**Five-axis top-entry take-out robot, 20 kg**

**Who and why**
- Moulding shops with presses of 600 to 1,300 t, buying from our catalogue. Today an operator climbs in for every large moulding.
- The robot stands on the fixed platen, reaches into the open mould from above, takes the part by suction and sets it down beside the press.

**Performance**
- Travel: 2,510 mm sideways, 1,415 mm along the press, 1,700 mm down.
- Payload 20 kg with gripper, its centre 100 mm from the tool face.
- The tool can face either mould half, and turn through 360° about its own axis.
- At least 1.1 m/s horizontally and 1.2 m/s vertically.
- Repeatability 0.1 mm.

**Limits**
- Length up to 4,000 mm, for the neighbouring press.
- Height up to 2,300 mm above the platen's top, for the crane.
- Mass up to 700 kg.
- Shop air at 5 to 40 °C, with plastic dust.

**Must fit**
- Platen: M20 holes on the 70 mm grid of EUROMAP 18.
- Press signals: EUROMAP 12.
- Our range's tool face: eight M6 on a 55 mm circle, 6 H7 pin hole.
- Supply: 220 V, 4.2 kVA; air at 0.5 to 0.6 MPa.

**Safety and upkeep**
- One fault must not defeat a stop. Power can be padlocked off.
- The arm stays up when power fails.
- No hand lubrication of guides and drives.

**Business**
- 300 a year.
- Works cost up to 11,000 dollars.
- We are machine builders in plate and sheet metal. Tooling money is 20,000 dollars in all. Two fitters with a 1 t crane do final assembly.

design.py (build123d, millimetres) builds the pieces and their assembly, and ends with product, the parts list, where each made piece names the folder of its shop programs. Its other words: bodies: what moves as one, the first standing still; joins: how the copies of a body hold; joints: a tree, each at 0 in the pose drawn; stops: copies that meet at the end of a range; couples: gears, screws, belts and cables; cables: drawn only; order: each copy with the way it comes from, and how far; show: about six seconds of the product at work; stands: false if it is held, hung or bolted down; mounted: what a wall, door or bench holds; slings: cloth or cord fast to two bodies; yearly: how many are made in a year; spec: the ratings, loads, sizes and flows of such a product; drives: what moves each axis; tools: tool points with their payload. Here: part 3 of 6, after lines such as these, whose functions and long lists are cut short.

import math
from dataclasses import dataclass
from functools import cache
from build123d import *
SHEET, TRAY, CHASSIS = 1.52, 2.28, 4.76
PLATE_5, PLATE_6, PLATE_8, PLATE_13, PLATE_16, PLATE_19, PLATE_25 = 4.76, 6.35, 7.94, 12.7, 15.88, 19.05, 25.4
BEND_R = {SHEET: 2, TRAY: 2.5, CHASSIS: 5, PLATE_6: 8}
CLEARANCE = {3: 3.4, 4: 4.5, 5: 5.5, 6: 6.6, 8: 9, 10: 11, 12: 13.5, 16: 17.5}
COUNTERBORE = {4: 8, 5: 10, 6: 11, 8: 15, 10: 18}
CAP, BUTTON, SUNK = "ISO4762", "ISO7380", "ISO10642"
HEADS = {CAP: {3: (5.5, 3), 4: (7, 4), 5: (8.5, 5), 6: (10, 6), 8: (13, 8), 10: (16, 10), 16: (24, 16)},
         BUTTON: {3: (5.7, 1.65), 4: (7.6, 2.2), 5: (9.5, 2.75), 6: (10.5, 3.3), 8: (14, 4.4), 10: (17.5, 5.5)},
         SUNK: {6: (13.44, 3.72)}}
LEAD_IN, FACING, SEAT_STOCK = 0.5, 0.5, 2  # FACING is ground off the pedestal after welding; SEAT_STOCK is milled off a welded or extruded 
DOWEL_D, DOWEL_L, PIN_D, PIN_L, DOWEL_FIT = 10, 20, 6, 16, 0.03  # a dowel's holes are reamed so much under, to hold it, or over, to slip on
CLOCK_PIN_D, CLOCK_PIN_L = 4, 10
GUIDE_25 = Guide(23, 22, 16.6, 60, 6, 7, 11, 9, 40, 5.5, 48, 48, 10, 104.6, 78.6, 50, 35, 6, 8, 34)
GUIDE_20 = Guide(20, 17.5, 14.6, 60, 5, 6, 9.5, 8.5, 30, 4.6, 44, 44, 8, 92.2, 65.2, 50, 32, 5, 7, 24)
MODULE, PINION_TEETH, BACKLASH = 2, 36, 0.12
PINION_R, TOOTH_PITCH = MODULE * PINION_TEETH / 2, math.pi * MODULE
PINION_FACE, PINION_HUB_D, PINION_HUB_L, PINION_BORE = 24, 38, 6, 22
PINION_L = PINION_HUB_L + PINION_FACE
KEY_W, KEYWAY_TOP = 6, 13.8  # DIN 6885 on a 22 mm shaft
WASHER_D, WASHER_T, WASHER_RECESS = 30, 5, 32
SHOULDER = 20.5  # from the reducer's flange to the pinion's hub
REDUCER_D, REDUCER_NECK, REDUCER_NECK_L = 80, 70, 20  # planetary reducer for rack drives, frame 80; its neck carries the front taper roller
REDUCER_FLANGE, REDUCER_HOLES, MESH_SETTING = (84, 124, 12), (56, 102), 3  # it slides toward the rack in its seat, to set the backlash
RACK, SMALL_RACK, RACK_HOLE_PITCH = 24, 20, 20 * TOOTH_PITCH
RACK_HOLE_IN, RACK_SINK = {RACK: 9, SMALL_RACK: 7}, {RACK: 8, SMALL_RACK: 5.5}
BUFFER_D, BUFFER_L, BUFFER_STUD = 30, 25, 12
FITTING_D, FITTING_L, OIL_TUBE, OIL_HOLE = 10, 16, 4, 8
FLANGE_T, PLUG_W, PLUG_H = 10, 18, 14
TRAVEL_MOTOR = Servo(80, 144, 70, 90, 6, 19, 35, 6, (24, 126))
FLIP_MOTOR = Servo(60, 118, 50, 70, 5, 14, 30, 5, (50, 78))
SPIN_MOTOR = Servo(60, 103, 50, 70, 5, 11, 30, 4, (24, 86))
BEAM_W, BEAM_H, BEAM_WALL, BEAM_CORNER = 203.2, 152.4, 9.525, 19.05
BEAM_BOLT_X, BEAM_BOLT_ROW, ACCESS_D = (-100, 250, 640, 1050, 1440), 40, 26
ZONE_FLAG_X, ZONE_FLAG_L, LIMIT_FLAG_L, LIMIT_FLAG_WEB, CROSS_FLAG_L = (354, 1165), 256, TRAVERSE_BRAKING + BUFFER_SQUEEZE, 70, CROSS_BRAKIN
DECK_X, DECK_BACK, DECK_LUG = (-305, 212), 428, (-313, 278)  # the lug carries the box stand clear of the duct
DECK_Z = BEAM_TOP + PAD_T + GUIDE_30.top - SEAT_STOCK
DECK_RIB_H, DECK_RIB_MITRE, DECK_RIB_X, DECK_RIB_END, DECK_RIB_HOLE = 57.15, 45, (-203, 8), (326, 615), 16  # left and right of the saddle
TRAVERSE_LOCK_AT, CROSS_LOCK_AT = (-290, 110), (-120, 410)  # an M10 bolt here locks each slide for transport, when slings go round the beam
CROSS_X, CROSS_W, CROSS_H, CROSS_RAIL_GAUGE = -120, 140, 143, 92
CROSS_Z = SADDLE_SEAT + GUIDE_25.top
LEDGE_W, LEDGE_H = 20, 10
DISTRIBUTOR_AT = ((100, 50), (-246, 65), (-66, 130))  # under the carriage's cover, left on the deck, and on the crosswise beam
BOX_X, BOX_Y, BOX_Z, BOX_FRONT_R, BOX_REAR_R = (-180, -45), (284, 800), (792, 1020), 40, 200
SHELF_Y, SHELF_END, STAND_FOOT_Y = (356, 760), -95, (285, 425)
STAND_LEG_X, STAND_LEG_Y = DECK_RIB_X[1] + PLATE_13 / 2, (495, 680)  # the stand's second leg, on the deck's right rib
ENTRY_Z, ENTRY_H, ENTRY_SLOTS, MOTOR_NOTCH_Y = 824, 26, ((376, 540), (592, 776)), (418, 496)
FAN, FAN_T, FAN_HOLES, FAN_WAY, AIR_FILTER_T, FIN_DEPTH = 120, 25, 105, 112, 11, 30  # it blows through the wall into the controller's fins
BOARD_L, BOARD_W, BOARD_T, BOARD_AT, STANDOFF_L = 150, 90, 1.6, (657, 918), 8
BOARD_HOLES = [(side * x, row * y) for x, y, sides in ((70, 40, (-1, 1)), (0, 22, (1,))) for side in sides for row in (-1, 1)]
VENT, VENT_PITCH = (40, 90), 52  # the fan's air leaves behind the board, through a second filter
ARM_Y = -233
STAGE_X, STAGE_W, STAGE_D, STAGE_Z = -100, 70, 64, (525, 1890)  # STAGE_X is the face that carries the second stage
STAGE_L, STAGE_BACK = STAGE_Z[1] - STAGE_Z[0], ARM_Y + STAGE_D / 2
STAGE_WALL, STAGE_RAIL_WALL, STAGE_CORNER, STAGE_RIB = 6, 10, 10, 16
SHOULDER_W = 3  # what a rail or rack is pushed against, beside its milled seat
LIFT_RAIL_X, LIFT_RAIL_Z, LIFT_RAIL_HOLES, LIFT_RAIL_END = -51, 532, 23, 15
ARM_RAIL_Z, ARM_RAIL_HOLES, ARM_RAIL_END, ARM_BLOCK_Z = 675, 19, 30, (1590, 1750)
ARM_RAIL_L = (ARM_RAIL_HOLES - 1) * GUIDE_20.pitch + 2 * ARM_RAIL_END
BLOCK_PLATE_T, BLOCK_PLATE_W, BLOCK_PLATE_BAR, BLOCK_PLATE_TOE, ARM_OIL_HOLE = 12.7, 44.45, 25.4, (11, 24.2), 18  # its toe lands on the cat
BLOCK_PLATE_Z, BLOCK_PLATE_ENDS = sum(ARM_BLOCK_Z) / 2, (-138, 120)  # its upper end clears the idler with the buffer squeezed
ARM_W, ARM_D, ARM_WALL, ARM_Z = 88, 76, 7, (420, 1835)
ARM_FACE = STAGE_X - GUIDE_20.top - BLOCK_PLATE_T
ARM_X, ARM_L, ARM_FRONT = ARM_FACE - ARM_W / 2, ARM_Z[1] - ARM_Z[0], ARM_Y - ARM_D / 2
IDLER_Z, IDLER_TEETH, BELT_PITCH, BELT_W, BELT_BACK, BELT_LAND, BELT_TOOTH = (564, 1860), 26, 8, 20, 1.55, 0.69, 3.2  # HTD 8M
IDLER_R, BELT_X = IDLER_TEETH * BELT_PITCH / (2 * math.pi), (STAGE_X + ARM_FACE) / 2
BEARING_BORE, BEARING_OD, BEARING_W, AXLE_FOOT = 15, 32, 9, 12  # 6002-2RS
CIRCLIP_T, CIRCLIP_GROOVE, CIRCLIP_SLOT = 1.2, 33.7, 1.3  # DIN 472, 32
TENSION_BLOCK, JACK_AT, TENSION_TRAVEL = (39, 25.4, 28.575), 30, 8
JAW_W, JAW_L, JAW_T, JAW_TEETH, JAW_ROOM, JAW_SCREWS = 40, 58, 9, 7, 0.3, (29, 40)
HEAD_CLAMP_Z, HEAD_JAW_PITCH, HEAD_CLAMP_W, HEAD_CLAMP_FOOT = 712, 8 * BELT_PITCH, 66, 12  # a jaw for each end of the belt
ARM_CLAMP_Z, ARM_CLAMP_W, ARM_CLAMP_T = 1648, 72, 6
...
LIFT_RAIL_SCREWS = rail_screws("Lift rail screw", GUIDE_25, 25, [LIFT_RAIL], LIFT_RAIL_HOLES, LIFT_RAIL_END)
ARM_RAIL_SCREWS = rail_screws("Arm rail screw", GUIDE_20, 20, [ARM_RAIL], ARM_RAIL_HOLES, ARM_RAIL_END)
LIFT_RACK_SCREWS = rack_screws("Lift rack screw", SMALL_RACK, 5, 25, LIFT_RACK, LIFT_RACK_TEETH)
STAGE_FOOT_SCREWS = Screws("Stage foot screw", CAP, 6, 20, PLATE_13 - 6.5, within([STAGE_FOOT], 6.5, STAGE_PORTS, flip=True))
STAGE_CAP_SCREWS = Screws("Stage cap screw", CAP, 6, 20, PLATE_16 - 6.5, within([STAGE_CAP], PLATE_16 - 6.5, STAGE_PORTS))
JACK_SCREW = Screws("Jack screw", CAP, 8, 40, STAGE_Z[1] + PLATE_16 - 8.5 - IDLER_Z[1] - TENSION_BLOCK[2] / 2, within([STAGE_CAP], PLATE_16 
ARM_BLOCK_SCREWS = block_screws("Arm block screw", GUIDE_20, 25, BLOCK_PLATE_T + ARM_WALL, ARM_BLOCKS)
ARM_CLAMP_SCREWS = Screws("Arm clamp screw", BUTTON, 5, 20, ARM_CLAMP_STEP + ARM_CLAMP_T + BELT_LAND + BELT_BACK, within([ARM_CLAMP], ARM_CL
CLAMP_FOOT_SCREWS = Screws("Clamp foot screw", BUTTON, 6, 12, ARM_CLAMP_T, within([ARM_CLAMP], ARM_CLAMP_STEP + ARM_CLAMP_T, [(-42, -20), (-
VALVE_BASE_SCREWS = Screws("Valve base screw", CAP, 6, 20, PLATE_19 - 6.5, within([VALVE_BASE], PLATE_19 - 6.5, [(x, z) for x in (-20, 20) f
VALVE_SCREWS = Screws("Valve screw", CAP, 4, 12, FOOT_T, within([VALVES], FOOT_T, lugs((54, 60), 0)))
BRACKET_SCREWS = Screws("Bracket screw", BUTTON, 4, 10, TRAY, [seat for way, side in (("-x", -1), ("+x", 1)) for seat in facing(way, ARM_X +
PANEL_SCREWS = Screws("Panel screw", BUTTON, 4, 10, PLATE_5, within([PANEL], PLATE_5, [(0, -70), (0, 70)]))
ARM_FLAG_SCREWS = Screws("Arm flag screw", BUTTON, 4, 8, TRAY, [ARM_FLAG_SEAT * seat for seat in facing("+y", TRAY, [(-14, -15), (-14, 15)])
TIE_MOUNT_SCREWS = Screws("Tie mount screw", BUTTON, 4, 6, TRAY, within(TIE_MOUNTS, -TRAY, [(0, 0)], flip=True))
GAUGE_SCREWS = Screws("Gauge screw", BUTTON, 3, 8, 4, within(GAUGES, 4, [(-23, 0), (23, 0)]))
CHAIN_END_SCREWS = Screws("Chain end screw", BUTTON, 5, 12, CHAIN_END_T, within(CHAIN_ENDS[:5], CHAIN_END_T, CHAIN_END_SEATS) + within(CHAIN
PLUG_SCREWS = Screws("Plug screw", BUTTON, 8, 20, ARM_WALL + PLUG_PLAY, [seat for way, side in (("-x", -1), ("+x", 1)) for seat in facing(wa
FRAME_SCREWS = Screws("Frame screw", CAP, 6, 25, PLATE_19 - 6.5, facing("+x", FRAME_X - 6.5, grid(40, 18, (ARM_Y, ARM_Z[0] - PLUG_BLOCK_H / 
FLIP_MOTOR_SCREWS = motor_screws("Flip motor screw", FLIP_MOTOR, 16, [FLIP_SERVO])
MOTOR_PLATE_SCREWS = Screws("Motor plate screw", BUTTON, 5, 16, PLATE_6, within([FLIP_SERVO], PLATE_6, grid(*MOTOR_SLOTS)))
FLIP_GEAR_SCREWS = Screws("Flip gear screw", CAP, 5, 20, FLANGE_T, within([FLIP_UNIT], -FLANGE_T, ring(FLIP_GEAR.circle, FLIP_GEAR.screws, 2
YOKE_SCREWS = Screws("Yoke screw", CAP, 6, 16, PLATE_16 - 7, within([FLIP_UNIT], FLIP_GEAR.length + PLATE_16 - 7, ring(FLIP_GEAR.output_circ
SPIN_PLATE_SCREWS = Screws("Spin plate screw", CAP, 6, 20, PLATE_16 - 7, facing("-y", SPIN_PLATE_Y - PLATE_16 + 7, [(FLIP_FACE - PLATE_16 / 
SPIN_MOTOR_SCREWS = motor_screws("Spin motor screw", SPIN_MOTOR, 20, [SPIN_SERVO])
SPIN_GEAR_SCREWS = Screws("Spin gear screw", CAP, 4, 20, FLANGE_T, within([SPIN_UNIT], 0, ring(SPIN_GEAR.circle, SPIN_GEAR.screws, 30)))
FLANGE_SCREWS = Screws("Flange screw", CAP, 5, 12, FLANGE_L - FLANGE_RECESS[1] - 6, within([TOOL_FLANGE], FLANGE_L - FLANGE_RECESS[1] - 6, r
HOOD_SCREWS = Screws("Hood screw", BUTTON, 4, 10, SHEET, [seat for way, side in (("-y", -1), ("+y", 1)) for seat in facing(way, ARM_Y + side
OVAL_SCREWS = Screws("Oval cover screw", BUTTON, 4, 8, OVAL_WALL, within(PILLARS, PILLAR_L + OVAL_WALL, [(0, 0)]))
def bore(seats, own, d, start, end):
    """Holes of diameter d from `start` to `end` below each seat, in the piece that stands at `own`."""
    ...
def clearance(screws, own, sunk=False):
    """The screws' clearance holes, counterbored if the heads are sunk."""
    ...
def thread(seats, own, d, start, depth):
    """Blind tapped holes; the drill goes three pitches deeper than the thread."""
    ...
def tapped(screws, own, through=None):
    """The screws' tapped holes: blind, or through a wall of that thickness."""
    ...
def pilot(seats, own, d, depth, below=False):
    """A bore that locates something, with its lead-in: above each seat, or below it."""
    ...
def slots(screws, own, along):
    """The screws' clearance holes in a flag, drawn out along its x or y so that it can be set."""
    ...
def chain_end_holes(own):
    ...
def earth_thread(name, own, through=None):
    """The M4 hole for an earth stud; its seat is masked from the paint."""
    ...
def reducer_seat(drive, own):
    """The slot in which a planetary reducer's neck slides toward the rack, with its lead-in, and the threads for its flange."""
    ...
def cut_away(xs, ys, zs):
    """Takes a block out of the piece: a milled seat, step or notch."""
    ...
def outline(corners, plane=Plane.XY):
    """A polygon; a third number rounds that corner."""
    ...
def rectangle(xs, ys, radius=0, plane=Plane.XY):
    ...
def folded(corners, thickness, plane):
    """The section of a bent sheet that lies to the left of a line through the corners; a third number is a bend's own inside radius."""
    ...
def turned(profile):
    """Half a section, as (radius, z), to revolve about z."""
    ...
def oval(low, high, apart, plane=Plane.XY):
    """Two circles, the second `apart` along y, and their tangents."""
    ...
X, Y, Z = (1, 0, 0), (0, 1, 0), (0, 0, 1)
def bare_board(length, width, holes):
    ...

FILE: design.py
# ================================================================ control box
def make_box_stand():
    """A bridge over the crosswise beam, from the deck's lug to its right rib."""
    top, foot, right = BOX_Z[0] - DECK_Z, PLATE_25 + 2, STAND_LEG_X + PLATE_6 - DECK_LUG[0]
    neck, (leg_front, leg_back) = SHELF_END - DECK_LUG[0], STAND_LEG_Y
    left_leg = [(STAND_FOOT_Y[0], 0), (STAND_FOOT_Y[1], 0), (STAND_FOOT_Y[1], 70), (SHELF_Y[1], top - 50), (SHELF_Y[1], top), (SHELF_Y[0], top), (SHELF_Y[0], top - 50), (STAND_FOOT_Y[0], 70)]
    shelf = [(-PLATE_6, 0), (neck, 0), (neck, leg_front, 10), (right, leg_front), (right, leg_back), (neck + 60, leg_back, 10), (neck, SHELF_Y[1]), (-PLATE_6, SHELF_Y[1])]
    with BuildPart() as stand:
        extrude(folded([(right, foot), (right, top), (-PLATE_6, top), (-PLATE_6, 0)], PLATE_6, Plane.XZ), SHELF_Y[1], Y)
        extrude(outline(shelf), top, Z, mode=Mode.INTERSECT)
        extrude(rectangle((0, SHELF_Y[1]), (0, top), plane=Plane.YZ.offset(-PLATE_6)) - outline(left_leg, Plane.YZ.offset(-PLATE_6)), neck + PLATE_6, X, mode=Mode.SUBTRACT)
        extrude(outline([(DECK_RIB_END[1], foot), (leg_back, foot), (leg_back, foot + 80)], Plane.YZ.offset(right)), -PLATE_6, X, mode=Mode.SUBTRACT)
        clearance(STAND_SCREWS, STAND)
        tapped(BOX_SCREWS, STAND, PLATE_6)
        tapped(RESISTOR_SCREWS, STAND, PLATE_6)
    return stand.part


def box_side(inset, low):
    """The control box seen from the side, `inset` inside its skin, from the height `low` up."""
    length, height = BOX_Y[1] - BOX_Y[0], BOX_Z[1] - BOX_Z[0]
    return [(length - inset, low), (length - inset, height - inset, BOX_REAR_R - inset), (inset, height - inset, BOX_FRONT_R - inset), (inset, low)]


def make_box_chassis():
    width, length, height = BOX_X[1] - BOX_X[0], BOX_Y[1] - BOX_Y[0], BOX_Z[1] - BOX_Z[0]
    relief = SHEET + CHASSIS + BEND_R[CHASSIS] + 2
    with BuildPart() as chassis:
        extrude(folded([(0, height), (0, 0), (width - SHEET - 1, 0)], CHASSIS, Plane.XZ.offset(-relief)), length - 2 * relief, Y)
        extrude(rectangle((0, length), (relief, height), plane=Plane.YZ), CHASSIS, X)  # above its bend the wall reaches out to the cover
        extrude(outline(box_side(SHEET + 0.5, -1), Plane.YZ), width, X, mode=Mode.INTERSECT)
        extrude(folded([(SHEET, 28), (SHEET, 0), (length - SHEET, 0), (length - SHEET, 28)], CHASSIS, Plane.YZ.offset(16)), width - 16 - SHEET - 1, X)  # tabs for the cover
        for (y0, y1), entry in zip(ENTRY_SLOTS, ENTRIES):
            with BuildSketch(Plane(BOX.inverse() * entry)):
                RectangleRounded(y1 - y0, ENTRY_H, 6)
            extrude(amount=-CHASSIS, mode=Mode.SUBTRACT)
        bore([BOX_FAN], BOX, FAN_WAY, 0, CHASSIS)
        with BuildSketch(Plane(BOX.inverse() * BOARD_SEAT)):
            with GridLocations(VENT_PITCH, 1, 2, 1):
                RectangleRounded(*VENT, 6)
        extrude(amount=-CHASSIS, mode=Mode.SUBTRACT)
        clearance(BOX_SCREWS, BOX)
        for screws in (CONTROLLER_SCREWS, UNIT_SCREWS, FAN_SCREWS, VENT_SCREWS, BOX_COVER_SCREWS):
            tapped(screws, BOX, CHASSIS)
        bore(STANDOFFS, BOX, 3, 0, CHASSIS)
        for stud in ("chassis", "chassis top"):
            earth_thread(stud, BOX, CHASSIS)
    return chassis.part


def make_box_cover():
    line = [(*c[:2], c[2] - SHEET) if len(c) == 3 else c for c in box_side(0, 0)]
    with BuildPart() as cover:
        extrude(folded(line, SHEET, Plane.YZ), BOX_X[1] - BOX_X[0] - SHEET, X)
        clearance(BOX_COVER_SCREWS, BOX)
        bore([BEACON], BOX, BUTTON_THREAD + 0.5, 0, SHEET)
        bore([EARTH_STUDS["box cover"]], BOX, CLEARANCE[4], 0, SHEET)
    return cover.part


def make_box_side():
    with BuildPart() as side:
        extrude(outline(box_side(0, 0)), SHEET, Z)
        extrude(rectangle([y - BOX_Y[0] for y in MOTOR_NOTCH_Y], (-20, ENTRY_Z + 24 - BOX_Z[0]), 8), SHEET, Z, mode=Mode.SUBTRACT)
    return side.part


def make_io_board():
    return bare_board(BOARD_L, BOARD_W, BOARD_HOLES)


# ================================================================ crosswise beam and head
def cross_section():
    """The crosswise beam's extrusion, with the ledge for its rack and stock on its seats: outline and void, as (x, z)."""
    half, (side, top, bottom), s = CROSS_W / 2, CROSS_WALLS, SEAT_STOCK
    return ([(-half, -s, 1), (half + LEDGE_W, -s, 1), (half + LEDGE_W, LEDGE_H + s, 1), (half + s, LEDGE_H + s), (half + s, LEDGE_H + RACK), (half, LEDGE_H + RACK + s), (half, CROSS_H, 4), (-half, CROSS_H, 4)],
            [(side - half, bottom, 4), (half - side, bottom, 4), (half - side, CROSS_H - top, 4), (side - half, CROSS_H - top, 4)])


def cross_rail_seats():
    """The milled underside, in x: left and right of the shoulder for the left rail. The right rail is tightened from below as the beam is run through its blocks."""
    shoulder = (GUIDE_25.width - CROSS_RAIL_GAUGE) / 2
    return (-CROSS_W / 2, shoulder), (shoulder + SHOULDER_W, CROSS_W / 2 + LEDGE_W)


def make_crosswise_beam():
    skin, void = cross_section()
    with BuildPart() as beam:
        extrude(outline(skin, Plane.XZ), CROSS_L + SEAT_STOCK, Y)
        extrude(outline(void, Plane.XZ), CROSS_L + SEAT_STOCK, Y, mode=Mode.SUBTRACT)
        split(bisect_by=Plane(CROSS_BEAM.inverse() * TAIL_COVER), keep=Keep.BOTTOM)
        for xs in cross_rail_seats():
            cut_away(xs, (0, CROSS_L + SEAT_STOCK), (-SEAT_STOCK, 0))
        cut_away((CROSS_W / 2, CROSS_W / 2 + LEDGE_W), (0, CROSS_L), (LEDGE_H, CROSS_H))  # the rack's seat and shoulder
        for screws, wall in ((CROSS_RAIL_SCREWS, CROSS_WALLS[2]), (STOP_SCREWS, CROSS_WALLS[2]), (CROSS_RACK_SCREWS, LEDGE_H), (CROSS_FLAG_SCREWS, LEDGE_H),
                             (CHEEK_SCREWS, CROSS_WALLS[0]), (DUCT_SCREWS, CROSS_WALLS[0]), (TANK_SCREWS, CROSS_WALLS[1]), (DISTRIBUTOR_SCREWS, CROSS_WALLS[1])):
            tapped(screws, CROSS_BEAM, wall)
        tapped(TAIL_SCREWS, CROSS_BEAM)
        pilot(STOP_DOWELS[2:4], CROSS_BEAM, DOWEL_D + DOWEL_FIT, CROSS_WALLS[2], below=True)
        bore(facing("-z", CROSS_Z, [CROSS_LOCK_AT]), CROSS_BEAM, 10, 0, CROSS_WALLS[2])
        for stud in ("crosswise beam", "head"):
            earth_thread(stud, CROSS_BEAM, CROSS_WALLS[1])
    return beam.part


def make_tail_cover():
    with BuildPart() as cover:
        with BuildSketch():
            RectangleRounded(CROSS_W, round(CROSS_H / math.cos(math.radians(CROSS_SLOPE))) - 2, 3)
        extrude(amount=SHEET)
        clearance(TAIL_SCREWS, TAIL_COVER)
    return cover.part


def make_cable_duct():
    width = CROSS_X - CROSS_W / 2 - CROSS_CHAIN_X + CHAIN_W / 2 + 6
    with BuildPart() as duct:
        extrude(folded([(-width, 36), (-width, 0), (0, 0), (0, CROSS_TOP - 8 - DUCT.position.Z)], TRAY, Plane.XZ), DUCT_Y[1] - DUCT_Y[0], Y)
        clearance(DUCT_SCREWS, DUCT)
        chain_end_holes(DUCT)
    return duct.part


def make_crosswise_flag():
    with BuildPart() as strip:
        extrude(folded([(22, 0), (0, 0), (0, -39)], TRAY, Plane.XZ), CROSS_FLAG_L / 2, both=True)
        for slot in slots(CROSS_FLAG_SCREWS, CROSS_FLAGS[0], Y):
            extrude(slot, -TRAY, mode=Mode.SUBTRACT)
    return strip.part


def make_head_plate():
    left, right, top = CROSS_X - CROSS_W / 2 - PLATE_16 - 2, CYLINDER_AT[0] + CYLINDER_BRACKET_W / 2 + 2, HEAD_Z[1] - HEAD_Z[0]
    ear, shoulder = ARM_X - CHAIN_W / 2, CYLINDER_BRACKET_Z[1] + 28 - HEAD_Z[0]
    corners = [(left + 20, 0, 6), (right, 0, 6), (right, shoulder, 6), (-20, shoulder + 40, 12), (-20, top, 6), (ear, top, 6), (ear, top - 70, 6), (left, top - 100, 12), (left, 90, 6)]
    with BuildPart() as plate:
        extrude(outline(corners), PLATE_25, Z)
        extrude(rectangle((ear - 20, HEAD_REBATE_AT[0]), (HEAD_REBATE_AT[1] - HEAD_Z[0], top + 20), HEAD_REBATE_R, Plane.XY.offset(PLATE_25)), -HEAD_REBATE, Z, mode=Mode.SUBTRACT)
        reducer_seat(DRIVES[2], HEAD)
        for screws in (HEAD_SCREWS, LIFT_BLOCK_SCREWS, CYLINDER_BRACKET_SCREWS):
            clearance(screws, HEAD, sunk=True)
        for screws in (SWITCH_SCREWS, CHAIN_END_SCREWS, HEAD_CLAMP_SCREWS):
            tapped(screws, HEAD)
        bore([OILER], HEAD, 6, 0, PLATE_25)
        bore([CYLINDER * place((0, 0, CYLINDER_PORT), "-y")], HEAD, 15, 0, 60)  # the cylinder's hose
        bore(facing("-y", HEAD_Y, [*HEAD_LEADS.values(), *((DISTRIBUTOR_AT[2][0], z) for z in HEAD_OIL_Z)]), HEAD, 11, 0, PLATE_25)
    return plate.part

def make_head_cheek():
    height, knee = CHEEK_Z[1] - CHEEK_Z[0], CHEEK_KNEE - CHEEK_Z[0]
    with BuildPart() as cheek:
        extrude(outline([(0, 0), (CHEEK_L, 0, 4), (CHEEK_L, knee, 10), (CHEEK_L - 22, knee + 30, 12), (CHEEK_L - 22, height, 10), (0, height)]), PLATE_16, Z)
        with Locations((CHEEK_HOLE_AT[0], CHEEK_HOLE_AT[1] - CHEEK_Z[0]), (52, 188), (52, 236)):
            Hole(6)
        with Locations((CHEEK_HOLE_AT[0], CHEEK_HOLE_AT[1] - CHEEK_Z[0])):
            Hole(CHEEK_HOLE / 2)
        clearance(CHEEK_SCREWS, HEAD_CHEEKS[1])
        tapped(HEAD_SCREWS, HEAD_CHEEKS[1])
    return cheek.part


def cylinder_bracket(eye, own):
    half = CYLINDER_BRACKET_W / 2
    with BuildPart() as bracket:
        extrude(outline([(-half, HEAD_Y - CYLINDER_AT[1]), (-half, -30, 24), (half, -30, 24), (half, HEAD_Y - CYLINDER_AT[1])]), PLATE_13, Z)
        Hole(eye / 2)
        tapped(CYLINDER_BRACKET_SCREWS, own)
    return bracket.part


def make_cylinder_foot():
    return cylinder_bracket(CYLINDER_NOSE + 0.5, CYLINDER_BRACKETS[0])


def make_cylinder_steady():
    return cylinder_bracket(CYLINDER_D + 0.3, CYLINDER_BRACKETS[1])


def make_head_clamp():
    """With the arm lowered, its foot is unscrewed from the front and it comes out with both ends of the belt."""
    half = (JAW_L + HEAD_JAW_PITCH) / 2
    with BuildPart() as clamp:
        extrude(rectangle((JAW_W / 2 - HEAD_CLAMP_W, JAW_W / 2), (-half, half), 2), HEAD_CLAMP_T, Z)
        with Locations((-JAW_W / 2, 0, 0)):
            Box(HEAD_CLAMP_W, 2 * half, HEAD_CLAMP_T - HEAD_CLAMP_FOOT, align=(Align.MAX, Align.CENTER, Align.MIN), mode=Mode.SUBTRACT)
        clearance(HEAD_JAW_SCREWS, HEAD_CLAMP)
        bore(HEAD_JAW_SCREWS.seats, HEAD_CLAMP, 9, -HEAD_CLAMP_T, 0)
        clearance(HEAD_CLAMP_SCREWS, HEAD_CLAMP)
    return clamp.part


def make_belt_jaw():
    with BuildPart() as jaw:
        extrude(rectangle((-JAW_W / 2, JAW_W / 2), (-JAW_L / 2, JAW_L / 2), 2), -JAW_T, Z)
        with BuildSketch():
            with GridLocations(1, BELT_PITCH, 1, JAW_TEETH):
                RectangleRounded(BELT_W + 3.6, 5.8, 1.7)  # a pocket for each of the belt's teeth
        extrude(amount=-BELT_TOOTH - JAW_ROOM, mode=Mode.SUBTRACT)
        tapped(HEAD_JAW_SCREWS, JAWS[0], JAW_T)
    return jaw.part


# ================================================================ first stage
def stage_section():
    """The first stage's extrusion, with the rib for its rack and stock on its three seats: outline and void, as (x, y)."""
    half, c, s, w = STAGE_D / 2, STAGE_CORNER, SEAT_STOCK, SHOULDER_W
    x0, x1, y0, y1 = STAGE_RAIL_WALL, STAGE_W - STAGE_WALL, STAGE_WALL - half, half - STAGE_RAIL_WALL
    (lift0, lift1), (rib0, rib1), (arm0, arm1) = stage_seats()
    return ([(0, -half, 3), (STAGE_W, -half, 5), (STAGE_W, half, 3), (lift1 + w, half), (lift1 + w, half + s), (lift0, half + s), (lift0, half),
             (rib1 + w, half), (rib1 + w, half + STAGE_RIB + s), (rib0, half + STAGE_RIB + s), (rib0, half), (0, half, 2), (0, arm1 + w), (-s, arm1 + w), (-s, arm0), (0, arm0)],
            [(x0, y0 + 1.2 * c), (x0 + c, y0), (x1 - 1.4 * c, y0), (x1, y0 + 1.4 * c), (x1, y1 - c), (x1 - c, y1), (x0 + c, y1), (x0, y1 - 0.8 * c)])


def stage_seats():
    """The milled seats of lift rail and rack, in x, and of the arm rail, in y; each ends at its shoulder."""
    rail = LIFT_RAIL_X - STAGE_X
    return (rail - GUIDE_25.width / 2, rail + GUIDE_25.width / 2), (5, SMALL_RACK), (-GUIDE_20.width / 2, GUIDE_20.width / 2)


def make_first_stage():
    (skin, void), (lift, rib, arm), half, rail = stage_section(), stage_seats(), STAGE_D / 2, ARM_RAIL_Z - STAGE_Z[0]
    with BuildPart() as tube:
        extrude(outline(skin), STAGE_L, Z)
        extrude(outline(void), STAGE_L, Z, mode=Mode.SUBTRACT)
        cut_away(lift, (half, half + SEAT_STOCK), (0, STAGE_L))
        cut_away(rib, (half + STAGE_RIB, half + STAGE_RIB + SEAT_STOCK), (0, STAGE_L))
        cut_away((-SEAT_STOCK, 0), arm, (0, STAGE_L))
        for zs in ((0, rail), (rail + ARM_RAIL_L, STAGE_L)):
            cut_away((-SEAT_STOCK, 0), (-half, half), zs)  # the arm rail's shoulder ends with the rail
        tapped(STOP_SCREWS, STAGE, STAGE_RAIL_WALL + 6)
        pilot(STOP_DOWELS[4:], STAGE, DOWEL_D + DOWEL_FIT, STAGE_RAIL_WALL, below=True)
        tapped(LIFT_RAIL_SCREWS, STAGE, STAGE_RAIL_WALL)
        tapped(ARM_RAIL_SCREWS, STAGE, STAGE_RAIL_WALL)
        for screws in (LIFT_RACK_SCREWS, STAGE_FOOT_SCREWS, STAGE_CAP_SCREWS):
            tapped(screws, STAGE)
        bore(AXLES[:1], STAGE, CLEARANCE[10], 0, STAGE_RAIL_WALL)
        with BuildSketch(Plane.YZ):
            with Locations((0, IDLER_Z[1] - STAGE_Z[0])):
                SlotCenterToCenter(TENSION_TRAVEL, CLEARANCE[10], rotation=90)  # the upper axle slides here to tension the belt
        extrude(amount=STAGE_RAIL_WALL, mode=Mode.SUBTRACT)
    return tube.part


def make_stage_foot():
    (bx, by), rod = BUFFER_AT, (CYLINDER_AT[0] - STAGE_X, CYLINDER_AT[1] - ARM_Y)
    with BuildPart() as foot:
        extrude(outline([(0, -STAGE_D / 2, 3), (STAGE_W, -STAGE_D / 2, 5), (rod[0] + 22, rod[1] - 12, 12), (rod[0] + 22, rod[1] + 22, 12), (bx + 18, by + 17, 10), (0, by + 17, 10)]), PLATE_13, Z)
        clearance(STAGE_FOOT_SCREWS, STAGE_FOOT, sunk=True)
        bore(BUFFERS[4:5], STAGE_FOOT, 8, 0, PLATE_13)
        bore([FLOAT_JOINT], STAGE_FOOT, CLEARANCE[12], 0, PLATE_13)
    return foot.part


def make_stage_cap():
    bx, by = BUFFER_AT
    with BuildPart() as cap:
        extrude(outline([(0, -STAGE_D / 2, 3), (STAGE_W, -STAGE_D / 2, 5), (STAGE_W, STAGE_D / 2 + 24, 10), (bx + 18, by + 17, 10), (0, by + 17, 10)]), PLATE_16, Z)
        clearance(STAGE_CAP_SCREWS, STAGE_CAP, sunk=True)
        clearance(JACK_SCREW, STAGE_CAP, sunk=True)
        bore(BUFFERS[5:6], STAGE_CAP, 8, 0, PLATE_16)
    return cap.part


def make_tension_block():
    length, width, height = TENSION_BLOCK
    with BuildPart() as block:
        Box(length, width, height, align=(Align.MIN, Align.CENTER, Align.CENTER))
        thread([place((0, 0, 0), "-x")], Location(), 10, 0, 17)
        with Locations((JACK_AT, 0)):
            Hole(JACK_SCREW.d / 2)
    return block.part


def axle_profile():
    """Foot, the shoulder for the inner rings, and their seat, which ends 0.2 short so that the screw clamps them."""
    hole, seat, top = CLEARANCE[10] / 2, BEARING_BORE / 2 - 0.005, AXLE_FOOT + 2 * BEARING_W - 0.2
    return [(hole, 0), (12, 0), (12, 5), (9.5, 7.5), (9.5, AXLE_FOOT), (seat, AXLE_FOOT), (seat, top - LEAD_IN), (seat - LEAD_IN, top), (hole, top)]


def make_idler_axle():
    with BuildPart() as axle:
        revolve(turned(axle_profile()), Axis.Z)
    return axle.part


# ================================================================ second stage
def arm_section():
    """The second stage's extrusion: outline and void, as (x, y)."""
    return [[(i * (ARM_W / 2 - wall), j * (ARM_D / 2 - wall), radius) for i, j in ((-1, -1), (1, -1), (1, 1), (-1, 1))] for wall, radius in ((0, 4), (ARM_WALL, 3))]


def make_second_stage():
    skin, void = arm_section()
    with BuildPart() as tube:
        extrude(outline(skin), ARM_L, Z)
        extrude(outline(void), ARM_L, Z, mode=Mode.SUBTRACT)
        with BuildSketch(Plane.XZ.offset(ARM_D / 2)):
            with Locations((0, WINDOW_Z - ARM_Z[0])):
                RectangleRounded(*WINDOW, 8)
            with Locations(*((0, gauge.position.Z - ARM_Z[0]) for gauge in GAUGES)):
                RectangleRounded(GAUGE_BODY + 4, GAUGE_BODY + 4, 6)
        extrude(amount=-ARM_WALL, mode=Mode.SUBTRACT)
        with BuildSketch(Plane.YZ.offset(-ARM_W / 2)):
            with Locations((0, LEAD_HOLE_Z - ARM_Z[0])):
                RectangleRounded(*LEAD_HOLE, 10)
        extrude(amount=ARM_WALL, mode=Mode.SUBTRACT)
        clearance(ARM_BLOCK_SCREWS, ARM)
        bore(ARM_BLOCK_SCREWS.seats, ARM, 10.5, ARM_WALL - ARM_W, 2 * ARM_WALL - ARM_W)  # screws and key pass the far wall
        clearance(PLUG_SCREWS, ARM)
        bore([BLOCK_PLATE], ARM, ARM_OIL_HOLE, 0, ARM_WALL)
        for screws in (CLAMP_FOOT_SCREWS, VALVE_BASE_SCREWS, PANEL_SCREWS, ARM_FLAG_SCREWS):
            tapped(screws, ARM, ARM_WALL)
        bore(AIR_PORTS, ARM, 12, 0, ARM_WALL)
        pilot(CLAMP_PINS, ARM, PIN_D + DOWEL_FIT, ARM_WALL, below=True)
    return tube.part


def make_block_plate():
    (low, high), (toe, toe_h) = BLOCK_PLATE_ENDS, BLOCK_PLATE_TOE
    with BuildPart() as plate:
        extrude(outline([(low, 0), (high, 0), (high, BLOCK_PLATE_T), (low + toe, BLOCK_PLATE_T), (low + toe, toe_h), (low, toe_h)], Plane.XZ), BLOCK_PLATE_W / 2, both=True)
        clearance(ARM_BLOCK_SCREWS, BLOCK_PLATE)
        Hole(ARM_OIL_HOLE / 2)
    return plate.part


def make_arm_flag():
    foot, leg, length = ARM_FLAG
    with BuildPart() as strip:
        extrude(folded([(-foot, 0), (0, 0), (0, leg)], TRAY, Plane.XY), length / 2, both=True)
        for slot in slots(ARM_FLAG_SCREWS, ARM_FLAG_SEAT, Z):
            extrude(slot, -TRAY, mode=Mode.SUBTRACT)
    return strip.part


def make_arm_clamp():
    with BuildPart() as clamp:
        extrude(rectangle((JAW_W / 2 - ARM_CLAMP_W, JAW_W / 2), (-JAW_L / 2, JAW_L / 2), 2), ARM_CLAMP_STEP + ARM_CLAMP_T, Z)
        with Locations((-JAW_W / 2, 0, 0)):
            Box(ARM_CLAMP_W, JAW_L, ARM_CLAMP_STEP, align=(Align.MAX, Align.CENTER, Align.MIN), mode=Mode.SUBTRACT)
        clearance(ARM_CLAMP_SCREWS, ARM_CLAMP)
        clearance(CLAMP_FOOT_SCREWS, ARM_CLAMP)
        pilot([pin * Pos(0, 0, ARM_CLAMP_T) for pin in CLAMP_PINS], ARM_CLAMP, PIN_D - DOWEL_FIT, ARM_CLAMP_T, below=True)  # the pins carry the second stage
    return clamp.part


def make_valve_base():
    half = ARM_W / 2 - TRAY
    with BuildPart() as base:
        extrude(rectangle((-half, half), (0, VALVE_BASE_Z[1] - VALVE_BASE_Z[0]), 2), PLATE_19, Z)
        with BuildSketch():
            with Locations((0, WINDOW_Z - VALVE_BASE_Z[0])):
                RectangleRounded(*WINDOW, 8)
        extrude(amount=PLATE_19, mode=Mode.SUBTRACT)
        clearance(VALVE_BASE_SCREWS, VALVE_BASE, sunk=True)
        tapped(VALVE_SCREWS, VALVE_BASE)
        tapped(BRACKET_SCREWS, VALVE_BASE)
        earth_thread("second stage", VALVE_BASE)
    return base.part


def bracket_side():
    """The chain bracket from the side, as (y, z)."""
    depth = ARM_FRONT - BRACKET_Y - 0.5
    top, knee, shelf = (z - VALVE_BASE_Z[0] for z in (BRACKET_TOP, BRACKET_KNEE, VALVE_BASE_Z[1]))
    return [(0, knee), (BRACKET_LIP, knee), (depth, 0), (depth, shelf), (BRACKET_LIP + 22, shelf, 10), (BRACKET_LIP, shelf + 28, 10), (BRACKET_LIP, top), (0, top)]


def make_chain_bracket():
    half = ARM_W / 2
    with BuildPart() as bracket:
        extrude(folded([(-half, BRACKET_SEAM), (-half, 0), (half, 0), (half, BRACKET_SEAM)], TRAY, Plane.XY), BRACKET_TOP - VALVE_BASE_Z[0], Z)
        extrude(outline(bracket_side(), Plane.YZ), half, both=True, mode=Mode.INTERSECT)
        chain_end_holes(CHAIN_BRACKET)
        clearance(TIE_MOUNT_SCREWS, CHAIN_BRACKET)
    return bracket.part


def make_bracket_cheek():
    """Butt-welded to the chain bracket's leg and ground flush."""
    with BuildPart() as cheek:
        extrude(outline(bracket_side()), TRAY, Z)
        split(bisect_by=Plane.YZ.offset(BRACKET_SEAM))
        clearance(BRACKET_SCREWS, BRACKET_CHEEKS[0])
        clearance(TIE_MOUNT_SCREWS, BRACKET_CHEEKS[0])
    return cheek.part


def make_switch_panel():
    with BuildPart() as panel:
        with BuildSketch():
            RectangleRounded(PANEL_W, PANEL_H, 6)
            with GridLocations(1, GAUGE_PITCH, 1, 2):
                RectangleRounded(GAUGE_BODY + 0.6, GAUGE_BODY + 0.6, 2.5, mode=Mode.SUBTRACT)
        extrude(amount=PLATE_5)
        clearance(PANEL_SCREWS, PANEL)
        tapped(GAUGE_SCREWS, PANEL, PLATE_5)
    return panel.part


# ================================================================ wrist
def make_wrist_plug():
    with BuildPart() as plug:
        with BuildSketch():
            RectangleRounded(ARM_W, ARM_D, 2)
        extrude(amount=-PLUG_BLOCK_H)
        with BuildSketch():
            RectangleRounded(ARM_W - 2 * (ARM_WALL + PLUG_PLAY), ARM_D - 2 * (ARM_WALL + PLUG_PLAY), 4)
        extrude(amount=PLUG_SPIGOT_H)
        chamfer(plug.faces().sort_by(Axis.Z)[-1].edges(), 2 * LEAD_IN)
        Hole(PLUG_WAY / 2)
        extrude(rectangle((-ARM_W, PLUG_POCKET[0] - ARM_W / 2), (-PLUG_POCKET[1] / 2, PLUG_POCKET[1] / 2), 7, Plane.XY.offset(-PLUG_BLOCK_H)), PLUG_POCKET[2], Z, mode=Mode.SUBTRACT)
        for screws in (PLUG_SCREWS, FRAME_SCREWS, HOOD_SCREWS):
            tapped(screws, ARM)
        pilot(FRAME_PINS, ARM, PIN_D - DOWEL_FIT, PIN_L / 2 + 2, below=True)
    return plug.part


def collar():
    low, high = (z - FLIP_Z for z in COLLAR_Z)
    half, knee = COLLAR_W / 2, MOTOR_WINDOW[1] / 2 + FLIP_MOTOR_Z - FLIP_Z
    return outline([(-half, low, 12), (half, low, 12), (half, knee, 8), (FRAME_TAB / 2 - 2, high, 4), (2 - FRAME_TAB / 2, high, 4), (-half, knee, 8)])


def make_wrist_frame():
    with BuildPart() as frame:
        extrude(oval(*FRAME_R, FRAME_CROWN_Z - FLIP_Z), PLATE_19, Z)
        extrude(rectangle((-FRAME_TAB / 2, FRAME_TAB / 2), (FRAME_CROWN_Z - FLIP_Z, ARM_Z[0] - 1 - FLIP_Z), 3), PLATE_19, Z)
        fillet([edge for edge in frame.edges().filter_by(Axis.Z) if abs(abs(edge.center().X) - FRAME_TAB / 2) < 0.01 and edge.center().Y < ARM_Z[0] - 20 - FLIP_Z], 8)
        extrude(collar(), -PLATE_19, Z)
        pilot([FLIP_UNIT], FRAME, FLIP_GEAR.body, PLATE_19)
        with BuildSketch():
            with Locations((0, FLIP_MOTOR_Z - FLIP_Z)):
                RectangleRounded(*MOTOR_WINDOW, 7)
        extrude(amount=PLATE_19, both=True, mode=Mode.SUBTRACT)
        pilot(ZERO_HOLES[1:], FRAME, PIN_D + DOWEL_FIT, PLATE_19, below=True)
        clearance(FRAME_SCREWS, FRAME, sunk=True)
        tapped(FLIP_GEAR_SCREWS, FRAME, PLATE_19)
        tapped(MOTOR_PLATE_SCREWS, FRAME)
        thread(PILLARS, FRAME, 4, 0, 10)
        pilot(FRAME_PINS, FRAME, PIN_D + DOWEL_FIT, PLATE_19)
    return frame.part


def make_motor_plate():
    with BuildPart() as plate:
        with BuildSketch():
            RectangleRounded(*MOTOR_PLATE, 10)
            with GridLocations(*MOTOR_SLOTS, 2, 2):
                SlotCenterToCenter(4, CLEARANCE[5], rotation=90, mode=Mode.SUBTRACT)  # the belt is tensioned here
        extrude(amount=PLATE_6)
        pilot([FLIP_SERVO], FLIP_SERVO, FLIP_MOTOR.pilot, PLATE_6)
        tapped(FLIP_MOTOR_SCREWS, FLIP_SERVO, PLATE_6)
    return plate.part


def make_wrist_hood():
    half, end = ARM_D / 2 + SHEET, HOOD_END - SHEET - ARM_FACE
    with BuildPart() as hood:
        extrude(folded([(end + HOOD_SEAM, half), (end, half), (end, -half), (end + HOOD_SEAM, -half)], SHEET, Plane.XY), HOOD_Z[1] - HOOD_Z[0], Z)
    return hood.part


def make_hood_side():
    """Butt-welded to the hood's leg and ground flush."""
    with BuildPart() as side:
        extrude(rectangle((HOOD_END - SHEET - ARM_FACE + HOOD_SEAM, -1), (0, HOOD_Z[1] - HOOD_Z[0])), SHEET, Z)
        clearance(HOOD_SCREWS, HOOD_SIDES[0])
    return side.part


@cache
def oval_body(inset):
    """The oval cover's outside, or the room in it; z runs from the rim to the face."""
    grown = OVAL_GAP + OVAL_WALL - inset
    with BuildPart() as body:
        extrude(oval(FRAME_R[0] + grown, FRAME_R[1] + grown, FRAME_CROWN_Z - FLIP_Z), OVAL_X[1] - OVAL_X[0] - inset, Z, taper=OVAL_DRAFT)
        fillet(body.faces().sort_by(Axis.Z)[-1].edges(), OVAL_EDGE - inset)
    return body.part


@cache
def oval_notches():
    """The way for the frame's tab, and the vents in the rim."""
    tab = FRAME_X + 1 - OVAL_X[0]
    with BuildPart() as notches:
        extrude(outline([(-FRAME_TAB / 2 - 6, 0), (FRAME_TAB / 2 + 6, 0), (FRAME_TAB / 2 + 5, tab), (-FRAME_TAB / 2 - 5, tab)], Plane.XZ.offset(FLIP_Z - FRAME_CROWN_Z)), 60, Y)
        for z in OVAL_NOTCH_Z:
            extrude(outline([(z - FLIP_Z - 5, 0), (z - FLIP_Z + 5, 0), (z - FLIP_Z + 4, 34), (z - FLIP_Z - 4, 34)], Plane.YZ), 60, both=True)
    return notches.part


def make_oval_cover():
    with BuildPart() as cover:
        add(oval_body(0))
        add(oval_body(OVAL_WALL), mode=Mode.SUBTRACT)
        add(oval_notches(), mode=Mode.SUBTRACT)
        clearance(OVAL_SCREWS, OVAL)
    return cover.part


def make_yoke():
    with BuildPart() as yoke:
        ear = [(ZERO_EAR + 12, YOKE_R, 10), (ZERO_EAR, ZERO_PIN_R + ZERO_EAR, 6), (-ZERO_EAR, ZERO_PIN_R + ZERO_EAR, 6), (-YOKE_R, 14, 26)]
        extrude(outline([(YOKE_REACH, -YOKE_R), (YOKE_REACH, YOKE_R), *ear, (-YOKE_R, -YOKE_R, 26)]), PLATE_16, Z)
        pilot([YOKE], YOKE, DOWEL_D - DOWEL_FIT, PLATE_16)
        pilot(CLOCK_PINS[:1], YOKE, CLOCK_PIN_D - DOWEL_FIT, CLOCK_PIN_L / 2 + 2)
        pilot(ZERO_HOLES[:1], YOKE, PIN_D + DOWEL_FIT, PLATE_16, below=True)
        clearance(YOKE_SCREWS, YOKE, sunk=True)
        tapped(SPIN_PLATE_SCREWS, YOKE)
        pilot(YOKE_PINS, YOKE, PIN_D - DOWEL_FIT, PIN_L / 2 + 2, below=True)
    return yoke.part


def make_spin_plate():
    r, side = SPIN_PLATE_R, FLIP_FACE - SPIN_X
    with BuildPart() as plate:
        extrude(outline([(side, -r, 4), (side, r, 4), (-r, r, 26), (-r, -r, 26)]), PLATE_16, Z)
        Hole(SPIN_WAY / 2)
        pilot([SPIN_PLATE], SPIN_PLATE, SPIN_MOTOR.pilot, SPIN_SEAT)
        pilot([SPIN_PLATE * Pos(0, 0, PLATE_16)], SPIN_PLATE, SPIN_PILOT, SPIN_SEAT, below=True)
        clearance(SPIN_PLATE_SCREWS, SPIN_PLATE, sunk=True)
        pilot(YOKE_PINS, SPIN_PLATE, PIN_D + DOWEL_FIT, PLATE_16)
        tapped(SPIN_MOTOR_SCREWS, SPIN_PLATE, PLATE_16)
        tapped(SPIN_GEAR_SCREWS, SPIN_PLATE, PLATE_16)
    return plate.part


def make_tool_flange():
    r, (recess, deep), (spigot, long) = FLANGE_D / 2, FLANGE_RECESS, FLANGE_SPIGOT
    with BuildPart() as flange:
        revolve(turned([(0, -long), (spigot / 2 - LEAD_IN, -long), (spigot / 2, LEAD_IN - long), (spigot / 2, 0), (r - 1, 0), (r, 1), (r, FLANGE_L - 1), (r - 1, FLANGE_L),
                        (recess / 2 + LEAD_IN, FLANGE_L), (recess / 2, FLANGE_L - LEAD_IN), (recess / 2, FLANGE_L - deep), (0, FLANGE_L - deep)]), Axis.Z)
        clearance(FLANGE_SCREWS, TOOL_FLANGE, sunk=True)
        with Locations(*ring(TOOL_CIRCLE, 8, 22.5)):
            Hole(3)
        pilot([TOOL_PIN], TOOL_FLANGE, PIN_D + DOWEL_FIT / 3, FLANGE_L, below=True)  # it clocks the tool, and stands straight up at the spin's zero
        pilot(CLOCK_PINS[1:], TOOL_FLANGE, CLOCK_PIN_D - DOWEL_FIT, CLOCK_PIN_L / 2 + 2)
    return flange.part


# ================================================================ bought parts, to their catalogue sizes
@cache
def make_screw(standard, d, length):
    head, high = HEADS[standard][d]
    r, key = d / 2, {CAP: 0.8, BUTTON: 0.6, SUNK: 0.66}[standard] * d
    tip = [(0, -length), (r - 0.1 * d, -length), (r, 0.1 * d - length)]
    top = {CAP: [(r, 0), (head / 2, 0), (head / 2, 0.9 * high), (0.45 * head, high), (0, high)],
           BUTTON: [(r, 0), (head / 2, 0), (head / 2, 0.2 * high), (0.4 * head, 0.68 * high), (0.25 * head, high), (0, high)],
           SUNK: [(r, -high), (head / 2, 0), (0, 0)]}[standard]
    with BuildPart() as screw:
        revolve(turned(tip + top), Axis.Z)
        with BuildSketch(Plane.XY.offset(top[-1][1])):
            RegularPolygon(key / 2, 6, major_radius=False)
        extrude(amount=-0.55 * high, mode=Mode.SUBTRACT)
    return screw.part


def nut(d, flats, high):
    with BuildPart() as part:
        with BuildSketch():
            RegularPolygon(flats / 2, 6, major_radius=False)
            Circle(d / 2, mode=Mode.SUBTRACT)
        extrude(amount=high)
    return part.part


def dowel(d, length):
    with BuildPart() as pin:
        Cylinder(d / 2, length, align=LOW)
        chamfer(pin.edges().filter_by(GeomType.CIRCLE), 0.1 * d)
    return pin.part


def make_hole_plug():
    r = ACCESS_D / 2
    with BuildPart() as plug:
        revolve(turned([(0, 1.5), (r + 1, 1.5), (r + 1.5, 0), (r - 0.2, 0), (r - 0.2, -BEAM_WALL), (r + 0.4, -BEAM_WALL - 0.2), (r - 0.8, -BEAM_WALL - 3), (r - 1.4, -BEAM_WALL - 3), (r - 1.4, 0), (0, 0)]), Axis.Z)
    return plug.part


def rail_section(guide, play):
    w, n, h = guide.width / 2 + play, guide.waist / 2 + play, guide.height
    side = [(w, -play), (w, 0.45 * h), (n, 0.58 * h), (n, 0.68 * h), (w, 0.8 * h), (w, 0.95 * h + play), (w - 0.05 * h, h + play)]
    return outline([*side, *((-y, z) for y, z in side[::-1])], Plane.YZ)


def rail(guide, count, end):
    with BuildPart() as bar:
        extrude(rail_section(guide, 0), (count - 1) * guide.pitch + 2 * end, X)
        with Locations(*((x, y, guide.height) for x, y in rail_holes(guide, count, end))):
            CounterBoreHole(guide.hole / 2, guide.head / 2, guide.sink, guide.height)
    return bar.part


def block(guide):
    with BuildPart() as body:
        with Locations((0, 0, guide.top)):
            Box(guide.steel_l, guide.body_w, guide.top - guide.gap, align=HIGH)
            Box(guide.steel_l, guide.block_w, guide.flange, align=HIGH)
        with Locations((0, 0, guide.gap)):
            Box(guide.block_l, guide.body_w - 2, guide.top - guide.gap - 2, align=LOW)  # end caps with their wipers
        extrude(rail_section(guide, 0.08), guide.block_l, both=True, mode=Mode.SUBTRACT)
        bore(facing("+z", guide.top, grid(guide.along, guide.across)), Location(), guide.thread, 0, guide.deep)
        bore([oil_port(guide)], Location(), 6, 0, 7)
    return body.part

def make_oil_fitting():
    with BuildPart() as fitting:
        revolve(turned([(0, -5), (3, -5), (3, 0), (4, 0), (4, FITTING_L), (0, FITTING_L)]), Axis.Z)
        with BuildSketch():
            RegularPolygon(FITTING_D / 2, 6)
        extrude(amount=FITTING_L - 4)
    return fitting.part


def make_rack_oiler():
    with BuildPart() as oiler:
        revolve(turned([(1, -10), (3, -10), (3, 0), (OILER_D / 2, 0), (OILER_D / 2, OILER_L), (0, OILER_L), (0, OILER_L / 2), (1, OILER_L / 2)]), Axis.Z)
    return oiler.part


def rack(size, teeth, screw):
    """x along it, y = 0 on the pitch line, z up from its seat."""
    slope = math.tan(math.radians(20))
    tip, root = TOOTH_PITCH / 4 + MODULE * slope, TOOTH_PITCH / 4 - 1.25 * MODULE * slope
    gap = ((-tip, MODULE), (-root, -1.25 * MODULE), (root, -1.25 * MODULE), (tip, MODULE))
    length = teeth * TOOTH_PITCH
    edge = [(gap_at(k) + x, y) for k in range(teeth) for x, y in gap]
    with BuildPart() as bar:
        extrude(outline([(length, MODULE - size), (0, MODULE - size), (0, MODULE), *edge, (length, MODULE)]), size, Z)
        with Locations(*((x, y, size) for x, y in rack_holes(size, teeth))):
            CounterBoreHole(CLEARANCE[screw] / 2, COUNTERBORE[screw] / 2, RACK_SINK[size], size)
    return bar.part


def make_buffer():
    with BuildPart() as buffer:
        revolve(turned([(0, -BUFFER_STUD), (4, -BUFFER_STUD), (4, 0), (BUFFER_D / 2, 0), (BUFFER_D / 2, BUFFER_L, 4), (0, BUFFER_L)]), Axis.Z)
    return buffer.part


def key_on(radius, width, z0, z1, play=0, mode=Mode.ADD):
    """A parallel key on a shaft's +x side, or with play its keyway."""
    with Locations((0, 0, z0)):
        Box(radius + 0.42 * width + 4 * play, width - 0.04 + 2 * play, z1 - z0, align=(Align.MIN, Align.CENTER, Align.MIN), mode=mode)


def rotor_profile(motor, play):
    """Shaft, magnets, rear journal, encoder disc."""
    shaft, drum, back = motor.shaft / 2 + play, 0.27 * motor.flange + 6 * play, -motor.length
    return [(0, motor.shaft_l), (shaft, motor.shaft_l), (shaft, -14 + play), (drum, -14 + play), (drum, back + 34 - play), (6 + play, back + 34 - play), (6 + play, back + 16 + play),
            (14 + 6 * play, back + 16 + play), (14 + 6 * play, back + 13 - play), (0, back + 13 - play)]


def motor_case(motor):
    """The flange face is z = 0 and the shaft points to +z; power and encoder plugs stand on +y."""
    with BuildPart() as case:
        with BuildSketch() as flange:
            Rectangle(motor.flange, motor.flange)
            chamfer(flange.vertices(), 3)
        extrude(amount=-FLANGE_T)
        with BuildSketch(Plane.XY.offset(-FLANGE_T)):
            Rectangle(motor.flange - 1, motor.flange - 1)
            with Locations(*ring(motor.circle + 8, 4, 45)):
                Circle(motor.screw + 4.5, mode=Mode.SUBTRACT)  # flutes for the screws and their key
            Circle(0.6 * motor.flange, mode=Mode.INTERSECT)
        extrude(amount=FLANGE_T - motor.length)
        Cylinder(motor.pilot / 2 - 0.01, 3, align=LOW)
        with Locations(*((0, motor.flange / 2 - 0.5, -z) for z in motor.plugs)):
            Box(PLUG_W, PLUG_H, PLUG_W, align=(Align.CENTER, Align.MIN, Align.CENTER))
        revolve(turned(rotor_profile(motor, 0.05)), Axis.Z, mode=Mode.SUBTRACT)
        bore(facing("+z", 0, ring(motor.circle, 4, 45)), Location(), CLEARANCE[motor.screw], 0, FLANGE_T)
    return case.part


def motor_rotor(motor):
    with BuildPart() as rotor:
        revolve(turned(rotor_profile(motor, 0)), Axis.Z)
        key_on(motor.shaft / 2, motor.key, 10, motor.shaft_l - 1)
    return rotor.part


def carrier_profile(length, play):
    """Output shaft, its two bearings' seat and the planet carrier."""
    end, back = SHOULDER + PINION_L - WASHER_T - 0.5, 52 - length
    return [(0, end), (PINION_BORE / 2 - LEAD_IN, end), (PINION_BORE / 2 - 0.01, end - LEAD_IN), (PINION_BORE / 2 - 0.01, SHOULDER), (17.5 + play, SHOULDER), (17.5 + play, -26 + play),
            (29 + 10 * play, -26 + play), (29 + 10 * play, back - play), (0, back - play)]


def sun_profile(length, play):
    """Clamping hub for the motor's shaft, and the sun gear."""
    return [(0, 6 - length - play), (18 + play, 6 - length - play), (18 + play, 42 - length + play), (5 + 6 * play, 42 - length + play), (5 + 6 * play, 72 - length + play), (0, 72 - length + play)]


def reducer_housing(length):
    with BuildPart() as housing:
        Cylinder(REDUCER_D / 2, length, align=HIGH)
        Cylinder(REDUCER_NECK / 2 - 0.01, REDUCER_NECK_L, align=LOW)
        with BuildSketch():
            RectangleRounded(*REDUCER_FLANGE[:2], 8)
            with GridLocations(*REDUCER_HOLES, 2, 2):
                SlotCenterToCenter(MESH_SETTING, CLEARANCE[8], mode=Mode.SUBTRACT)
        extrude(amount=-REDUCER_FLANGE[2])
        with BuildSketch(Plane.XY.offset(-length)) as adapter:
            Rectangle(TRAVEL_MOTOR.flange, TRAVEL_MOTOR.flange)
            chamfer(adapter.vertices(), 3)
        extrude(amount=34)
        revolve(turned(carrier_profile(length, 0.05)), Axis.Z, mode=Mode.SUBTRACT)
        revolve(turned(sun_profile(length, 0.05)), Axis.Z, mode=Mode.SUBTRACT)
        with Locations((0, 0, -length)):
            Cylinder(TRAVEL_MOTOR.pilot / 2, 3.5, align=LOW, mode=Mode.SUBTRACT)
            Cylinder(14, 7, align=LOW, mode=Mode.SUBTRACT)
        bore(facing("-z", -length, ring(TRAVEL_MOTOR.circle, 4, 45)), Location(), 6, 0, 14)
    return housing.part


def reducer_output(length):
    with BuildPart() as output:
        revolve(turned(carrier_profile(length, 0)), Axis.Z)
        revolve(turned(sun_profile(length, 0.05)), Axis.Z, mode=Mode.SUBTRACT)
        key_on(PINION_BORE / 2, KEY_W, SHOULDER + 1, SHOULDER + 23)
        bore(facing("+z", SHOULDER + PINION_L - WASHER_T, [(0, 0)]), Location(), 6, 0, 14)
    return output.part


def reducer_input(length):
    with BuildPart() as sun:
        revolve(turned(sun_profile(length, 0)), Axis.Z)
        with Locations((0, 0, -length)):
            Cylinder(TRAVEL_MOTOR.shaft / 2, TRAVEL_MOTOR.shaft_l + 1, align=LOW, mode=Mode.SUBTRACT)
        key_on(TRAVEL_MOTOR.shaft / 2, TRAVEL_MOTOR.key, -length, TRAVEL_MOTOR.shaft_l + 1 - length, 0.03, Mode.SUBTRACT)
    return sun.part


def flexspline_profile(gear, play):
    """Output flange with the crossed rollers' vee, and the cup's outside. z = 0 is the front of the unit's flange."""
    race, cup = gear.output / 2 + play, gear.teeth_d / 2 + play
    return [(0, gear.length), (race, gear.length), (race, gear.length - 5 + play), (race + 2.5, gear.length - 7.5 + play), (race + 2.5, gear.length - 8.5 - play), (race, gear.length - 11 - play),
            (race, gear.length - 13 - play), (cup, gear.length - 13 - play), (cup, -9 - play), (0, -9 - play)]


def wave_housing(gear, start, back):
    """Circular spline and outer bearing ring; back is the diameter and length of the cover or pilot behind the flange."""
    with BuildPart() as housing:
        revolve(turned([(0, gear.length - 2), (gear.body / 2 - LEAD_IN, gear.length - 2), (gear.body / 2 - 0.01, gear.length - 2.5), (gear.body / 2 - 0.01, 0), (gear.flange / 2, 0), (gear.flange / 2, -FLANGE_T),
                        (back[0] / 2 - 0.01, -FLANGE_T), (back[0] / 2 - 0.01, -FLANGE_T - back[1]), (0, -FLANGE_T - back[1])]), Axis.Z)
        revolve(turned(flexspline_profile(gear, 0.05)), Axis.Z, mode=Mode.SUBTRACT)
        Cylinder(10.05, 30, align=HIGH, mode=Mode.SUBTRACT)
        bore(facing("+z", 0, ring(gear.circle, gear.screws, start)), Location(), CLEARANCE[gear.screw], 0, FLANGE_T)
    return housing.part


def wave_output(gear, journal=None):
    with BuildPart() as output:
        revolve(turned(flexspline_profile(gear, 0)), Axis.Z)
        revolve(turned([(0, -9), (gear.teeth_d / 2 - 0.8, -9), (gear.teeth_d / 2 - 0.8, 0.05), (gear.teeth_d / 2 - 1.2, 0.05), (gear.teeth_d / 2 - 1.2, gear.length - 15), (0, gear.length - 15)]), Axis.Z, mode=Mode.SUBTRACT)
        bore(facing("+z", gear.length, ring(gear.output_circle, gear.output_screws)), Location(), gear.output_screw, 0, 10)
        bore(facing("+z", gear.length, [(0, 0)]), Location(), DOWEL_D + DOWEL_FIT, 0, 4)
        bore(facing("+z", gear.length, ring(gear.pin[0], 1, gear.pin[1])), Location(), CLOCK_PIN_D + DOWEL_FIT, 0, CLOCK_PIN_L / 2 + 0.5)
        if journal:
            Cylinder(journal[0] / 2 + 0.05, journal[1] + 1, align=LOW, mode=Mode.SUBTRACT)
    return output.part


def make_flip_wave_generator():
    rim, end, (journal, nose) = FLIP_GEAR.teeth_d / 2 - 0.85, FRAME_X - WRIST_BELT_X - PULLEY_MIDDLE, FLIP_JOURNAL
    with BuildPart() as generator:
        revolve(turned([(0, nose), (journal / 2, nose), (journal / 2, 0), (rim, 0), (rim, -8.95), (10, -8.95), (10, end + PULLEY_L), (FLIP_MOTOR.shaft / 2, end + PULLEY_L), (FLIP_MOTOR.shaft / 2, end), (0, end)]), Axis.Z)
        key_on(FLIP_MOTOR.shaft / 2, FLIP_MOTOR.key, end + 1, end + 20)
    return generator.part


def make_spin_wave_generator():
    rim, motor = SPIN_GEAR.teeth_d / 2 - 0.85, -FLANGE_T - PLATE_16
    with BuildPart() as generator:
        revolve(turned([(0, 7), (10, 7), (10, 0), (rim, 0), (rim, -8.95), (10, -8.95), (10, motor + 8), (0, motor + 8)]), Axis.Z)
        with Locations((0, 0, motor)):
            Cylinder(SPIN_MOTOR.shaft / 2, SPIN_MOTOR.shaft_l + 1, align=LOW, mode=Mode.SUBTRACT)
        key_on(SPIN_MOTOR.shaft / 2, SPIN_MOTOR.key, motor, motor + SPIN_MOTOR.shaft_l + 1, 0.03, Mode.SUBTRACT)
    return generator.part


def toothed(teeth, pitch, land, depth):
    """A timing pulley's outline, with a groove on +y."""
    r, half = teeth * pitch / (2 * math.pi) - land, math.pi / teeth
    groove = ((r, -0.8 * half), (r - depth, -0.42 * half), (r - depth, 0.42 * half), (r, 0.8 * half))
    return [(-q * math.sin(2 * half * k + a), q * math.cos(2 * half * k + a)) for k in range(teeth) for q, a in groove]


def belt(teeth, pitch, apart, width, land, back, depth):
    """An endless timing belt round two equal pulleys, the first about z and the second `apart` along x."""
    r = teeth * pitch / (2 * math.pi)

    def at(s, out):
        s, far = (s, False) if s < apart + math.pi * r else (s - apart - math.pi * r, True)
        x, y = (s, r + out) if s < apart else (apart + (r + out) * math.sin((s - apart) / r), (r + out) * math.cos((s - apart) / r))
        return (apart - x, -y) if far else (x, y)

    total = 2 * (apart + math.pi * r)
    tooth = ((-0.34 * pitch, -land), (-0.17 * pitch, -land - depth), (0.17 * pitch, -land - depth), (0.34 * pitch, -land))
    inside = [at((k * pitch + s) % total, out) for k in range(round(total / pitch)) for s, out in tooth]
    with BuildPart() as loop:
        with BuildSketch():
            with Locations((apart / 2, 0)):
                SlotCenterToCenter(apart, 2 * (r + back))
        extrude(amount=width / 2, both=True)
        extrude(outline(inside), width / 2, both=True, mode=Mode.SUBTRACT)
    return loop.part


def make_doubling_belt():
    apart = IDLER_Z[1] - IDLER_Z[0]
    with BuildPart() as loop:
        with BuildSketch():
            with Locations((apart / 2, 0)):
                SlotCenterToCenter(apart, 2 * (IDLER_R + BELT_BACK))
                SlotCenterToCenter(apart, 2 * (IDLER_R - BELT_LAND), mode=Mode.SUBTRACT)
        extrude(amount=BELT_W / 2, both=True)
    return loop.part


def make_idler():
    with BuildPart() as idler:
        extrude(outline(toothed(IDLER_TEETH, BELT_PITCH, BELT_LAND, BELT_TOOTH + 0.3)), BELT_W / 2 + 1, both=True)
        with Locations((0, 0, BELT_W / 2 + 2), (0, 0, -BELT_W / 2 - 2)):
            Cylinder(IDLER_R + 2.5, 2)
        with Locations((0, 0, -BEARING_W)):
            Cylinder((BEARING_OD - 0.02) / 2, 30, align=LOW, mode=Mode.SUBTRACT)  # N7
        with Locations((0, 0, BEARING_W)):
            Cylinder(CIRCLIP_GROOVE / 2, CIRCLIP_SLOT, align=LOW, mode=Mode.SUBTRACT)
        Hole(BEARING_OD / 2 - 2.5)
    return idler.part


def make_circlip():
    outer = CIRCLIP_GROOVE / 2
    with BuildPart() as clip:
        with BuildSketch():
            Circle(outer)
            with Locations((0, -0.65)):
                Circle(outer - 2.55, mode=Mode.SUBTRACT)
            with Locations((0, 2.7 - outer)):
                Rectangle(16, 5.4)  # the lugs
            Circle(outer, mode=Mode.INTERSECT)
            Rectangle(6.6, 2 * outer, align=(Align.CENTER, Align.MAX), mode=Mode.SUBTRACT)
            with Locations((-5.7, -13.2), (5.7, -13.2)):
                Circle(1.25, mode=Mode.SUBTRACT)
        extrude(amount=CIRCLIP_T)
    return clip.part


def bearing_ring(inside, outside):
    with BuildPart() as race:
        with BuildSketch():
            Circle(outside / 2)
            Circle(inside / 2, mode=Mode.SUBTRACT)
        extrude(amount=BEARING_W)
    return race.part
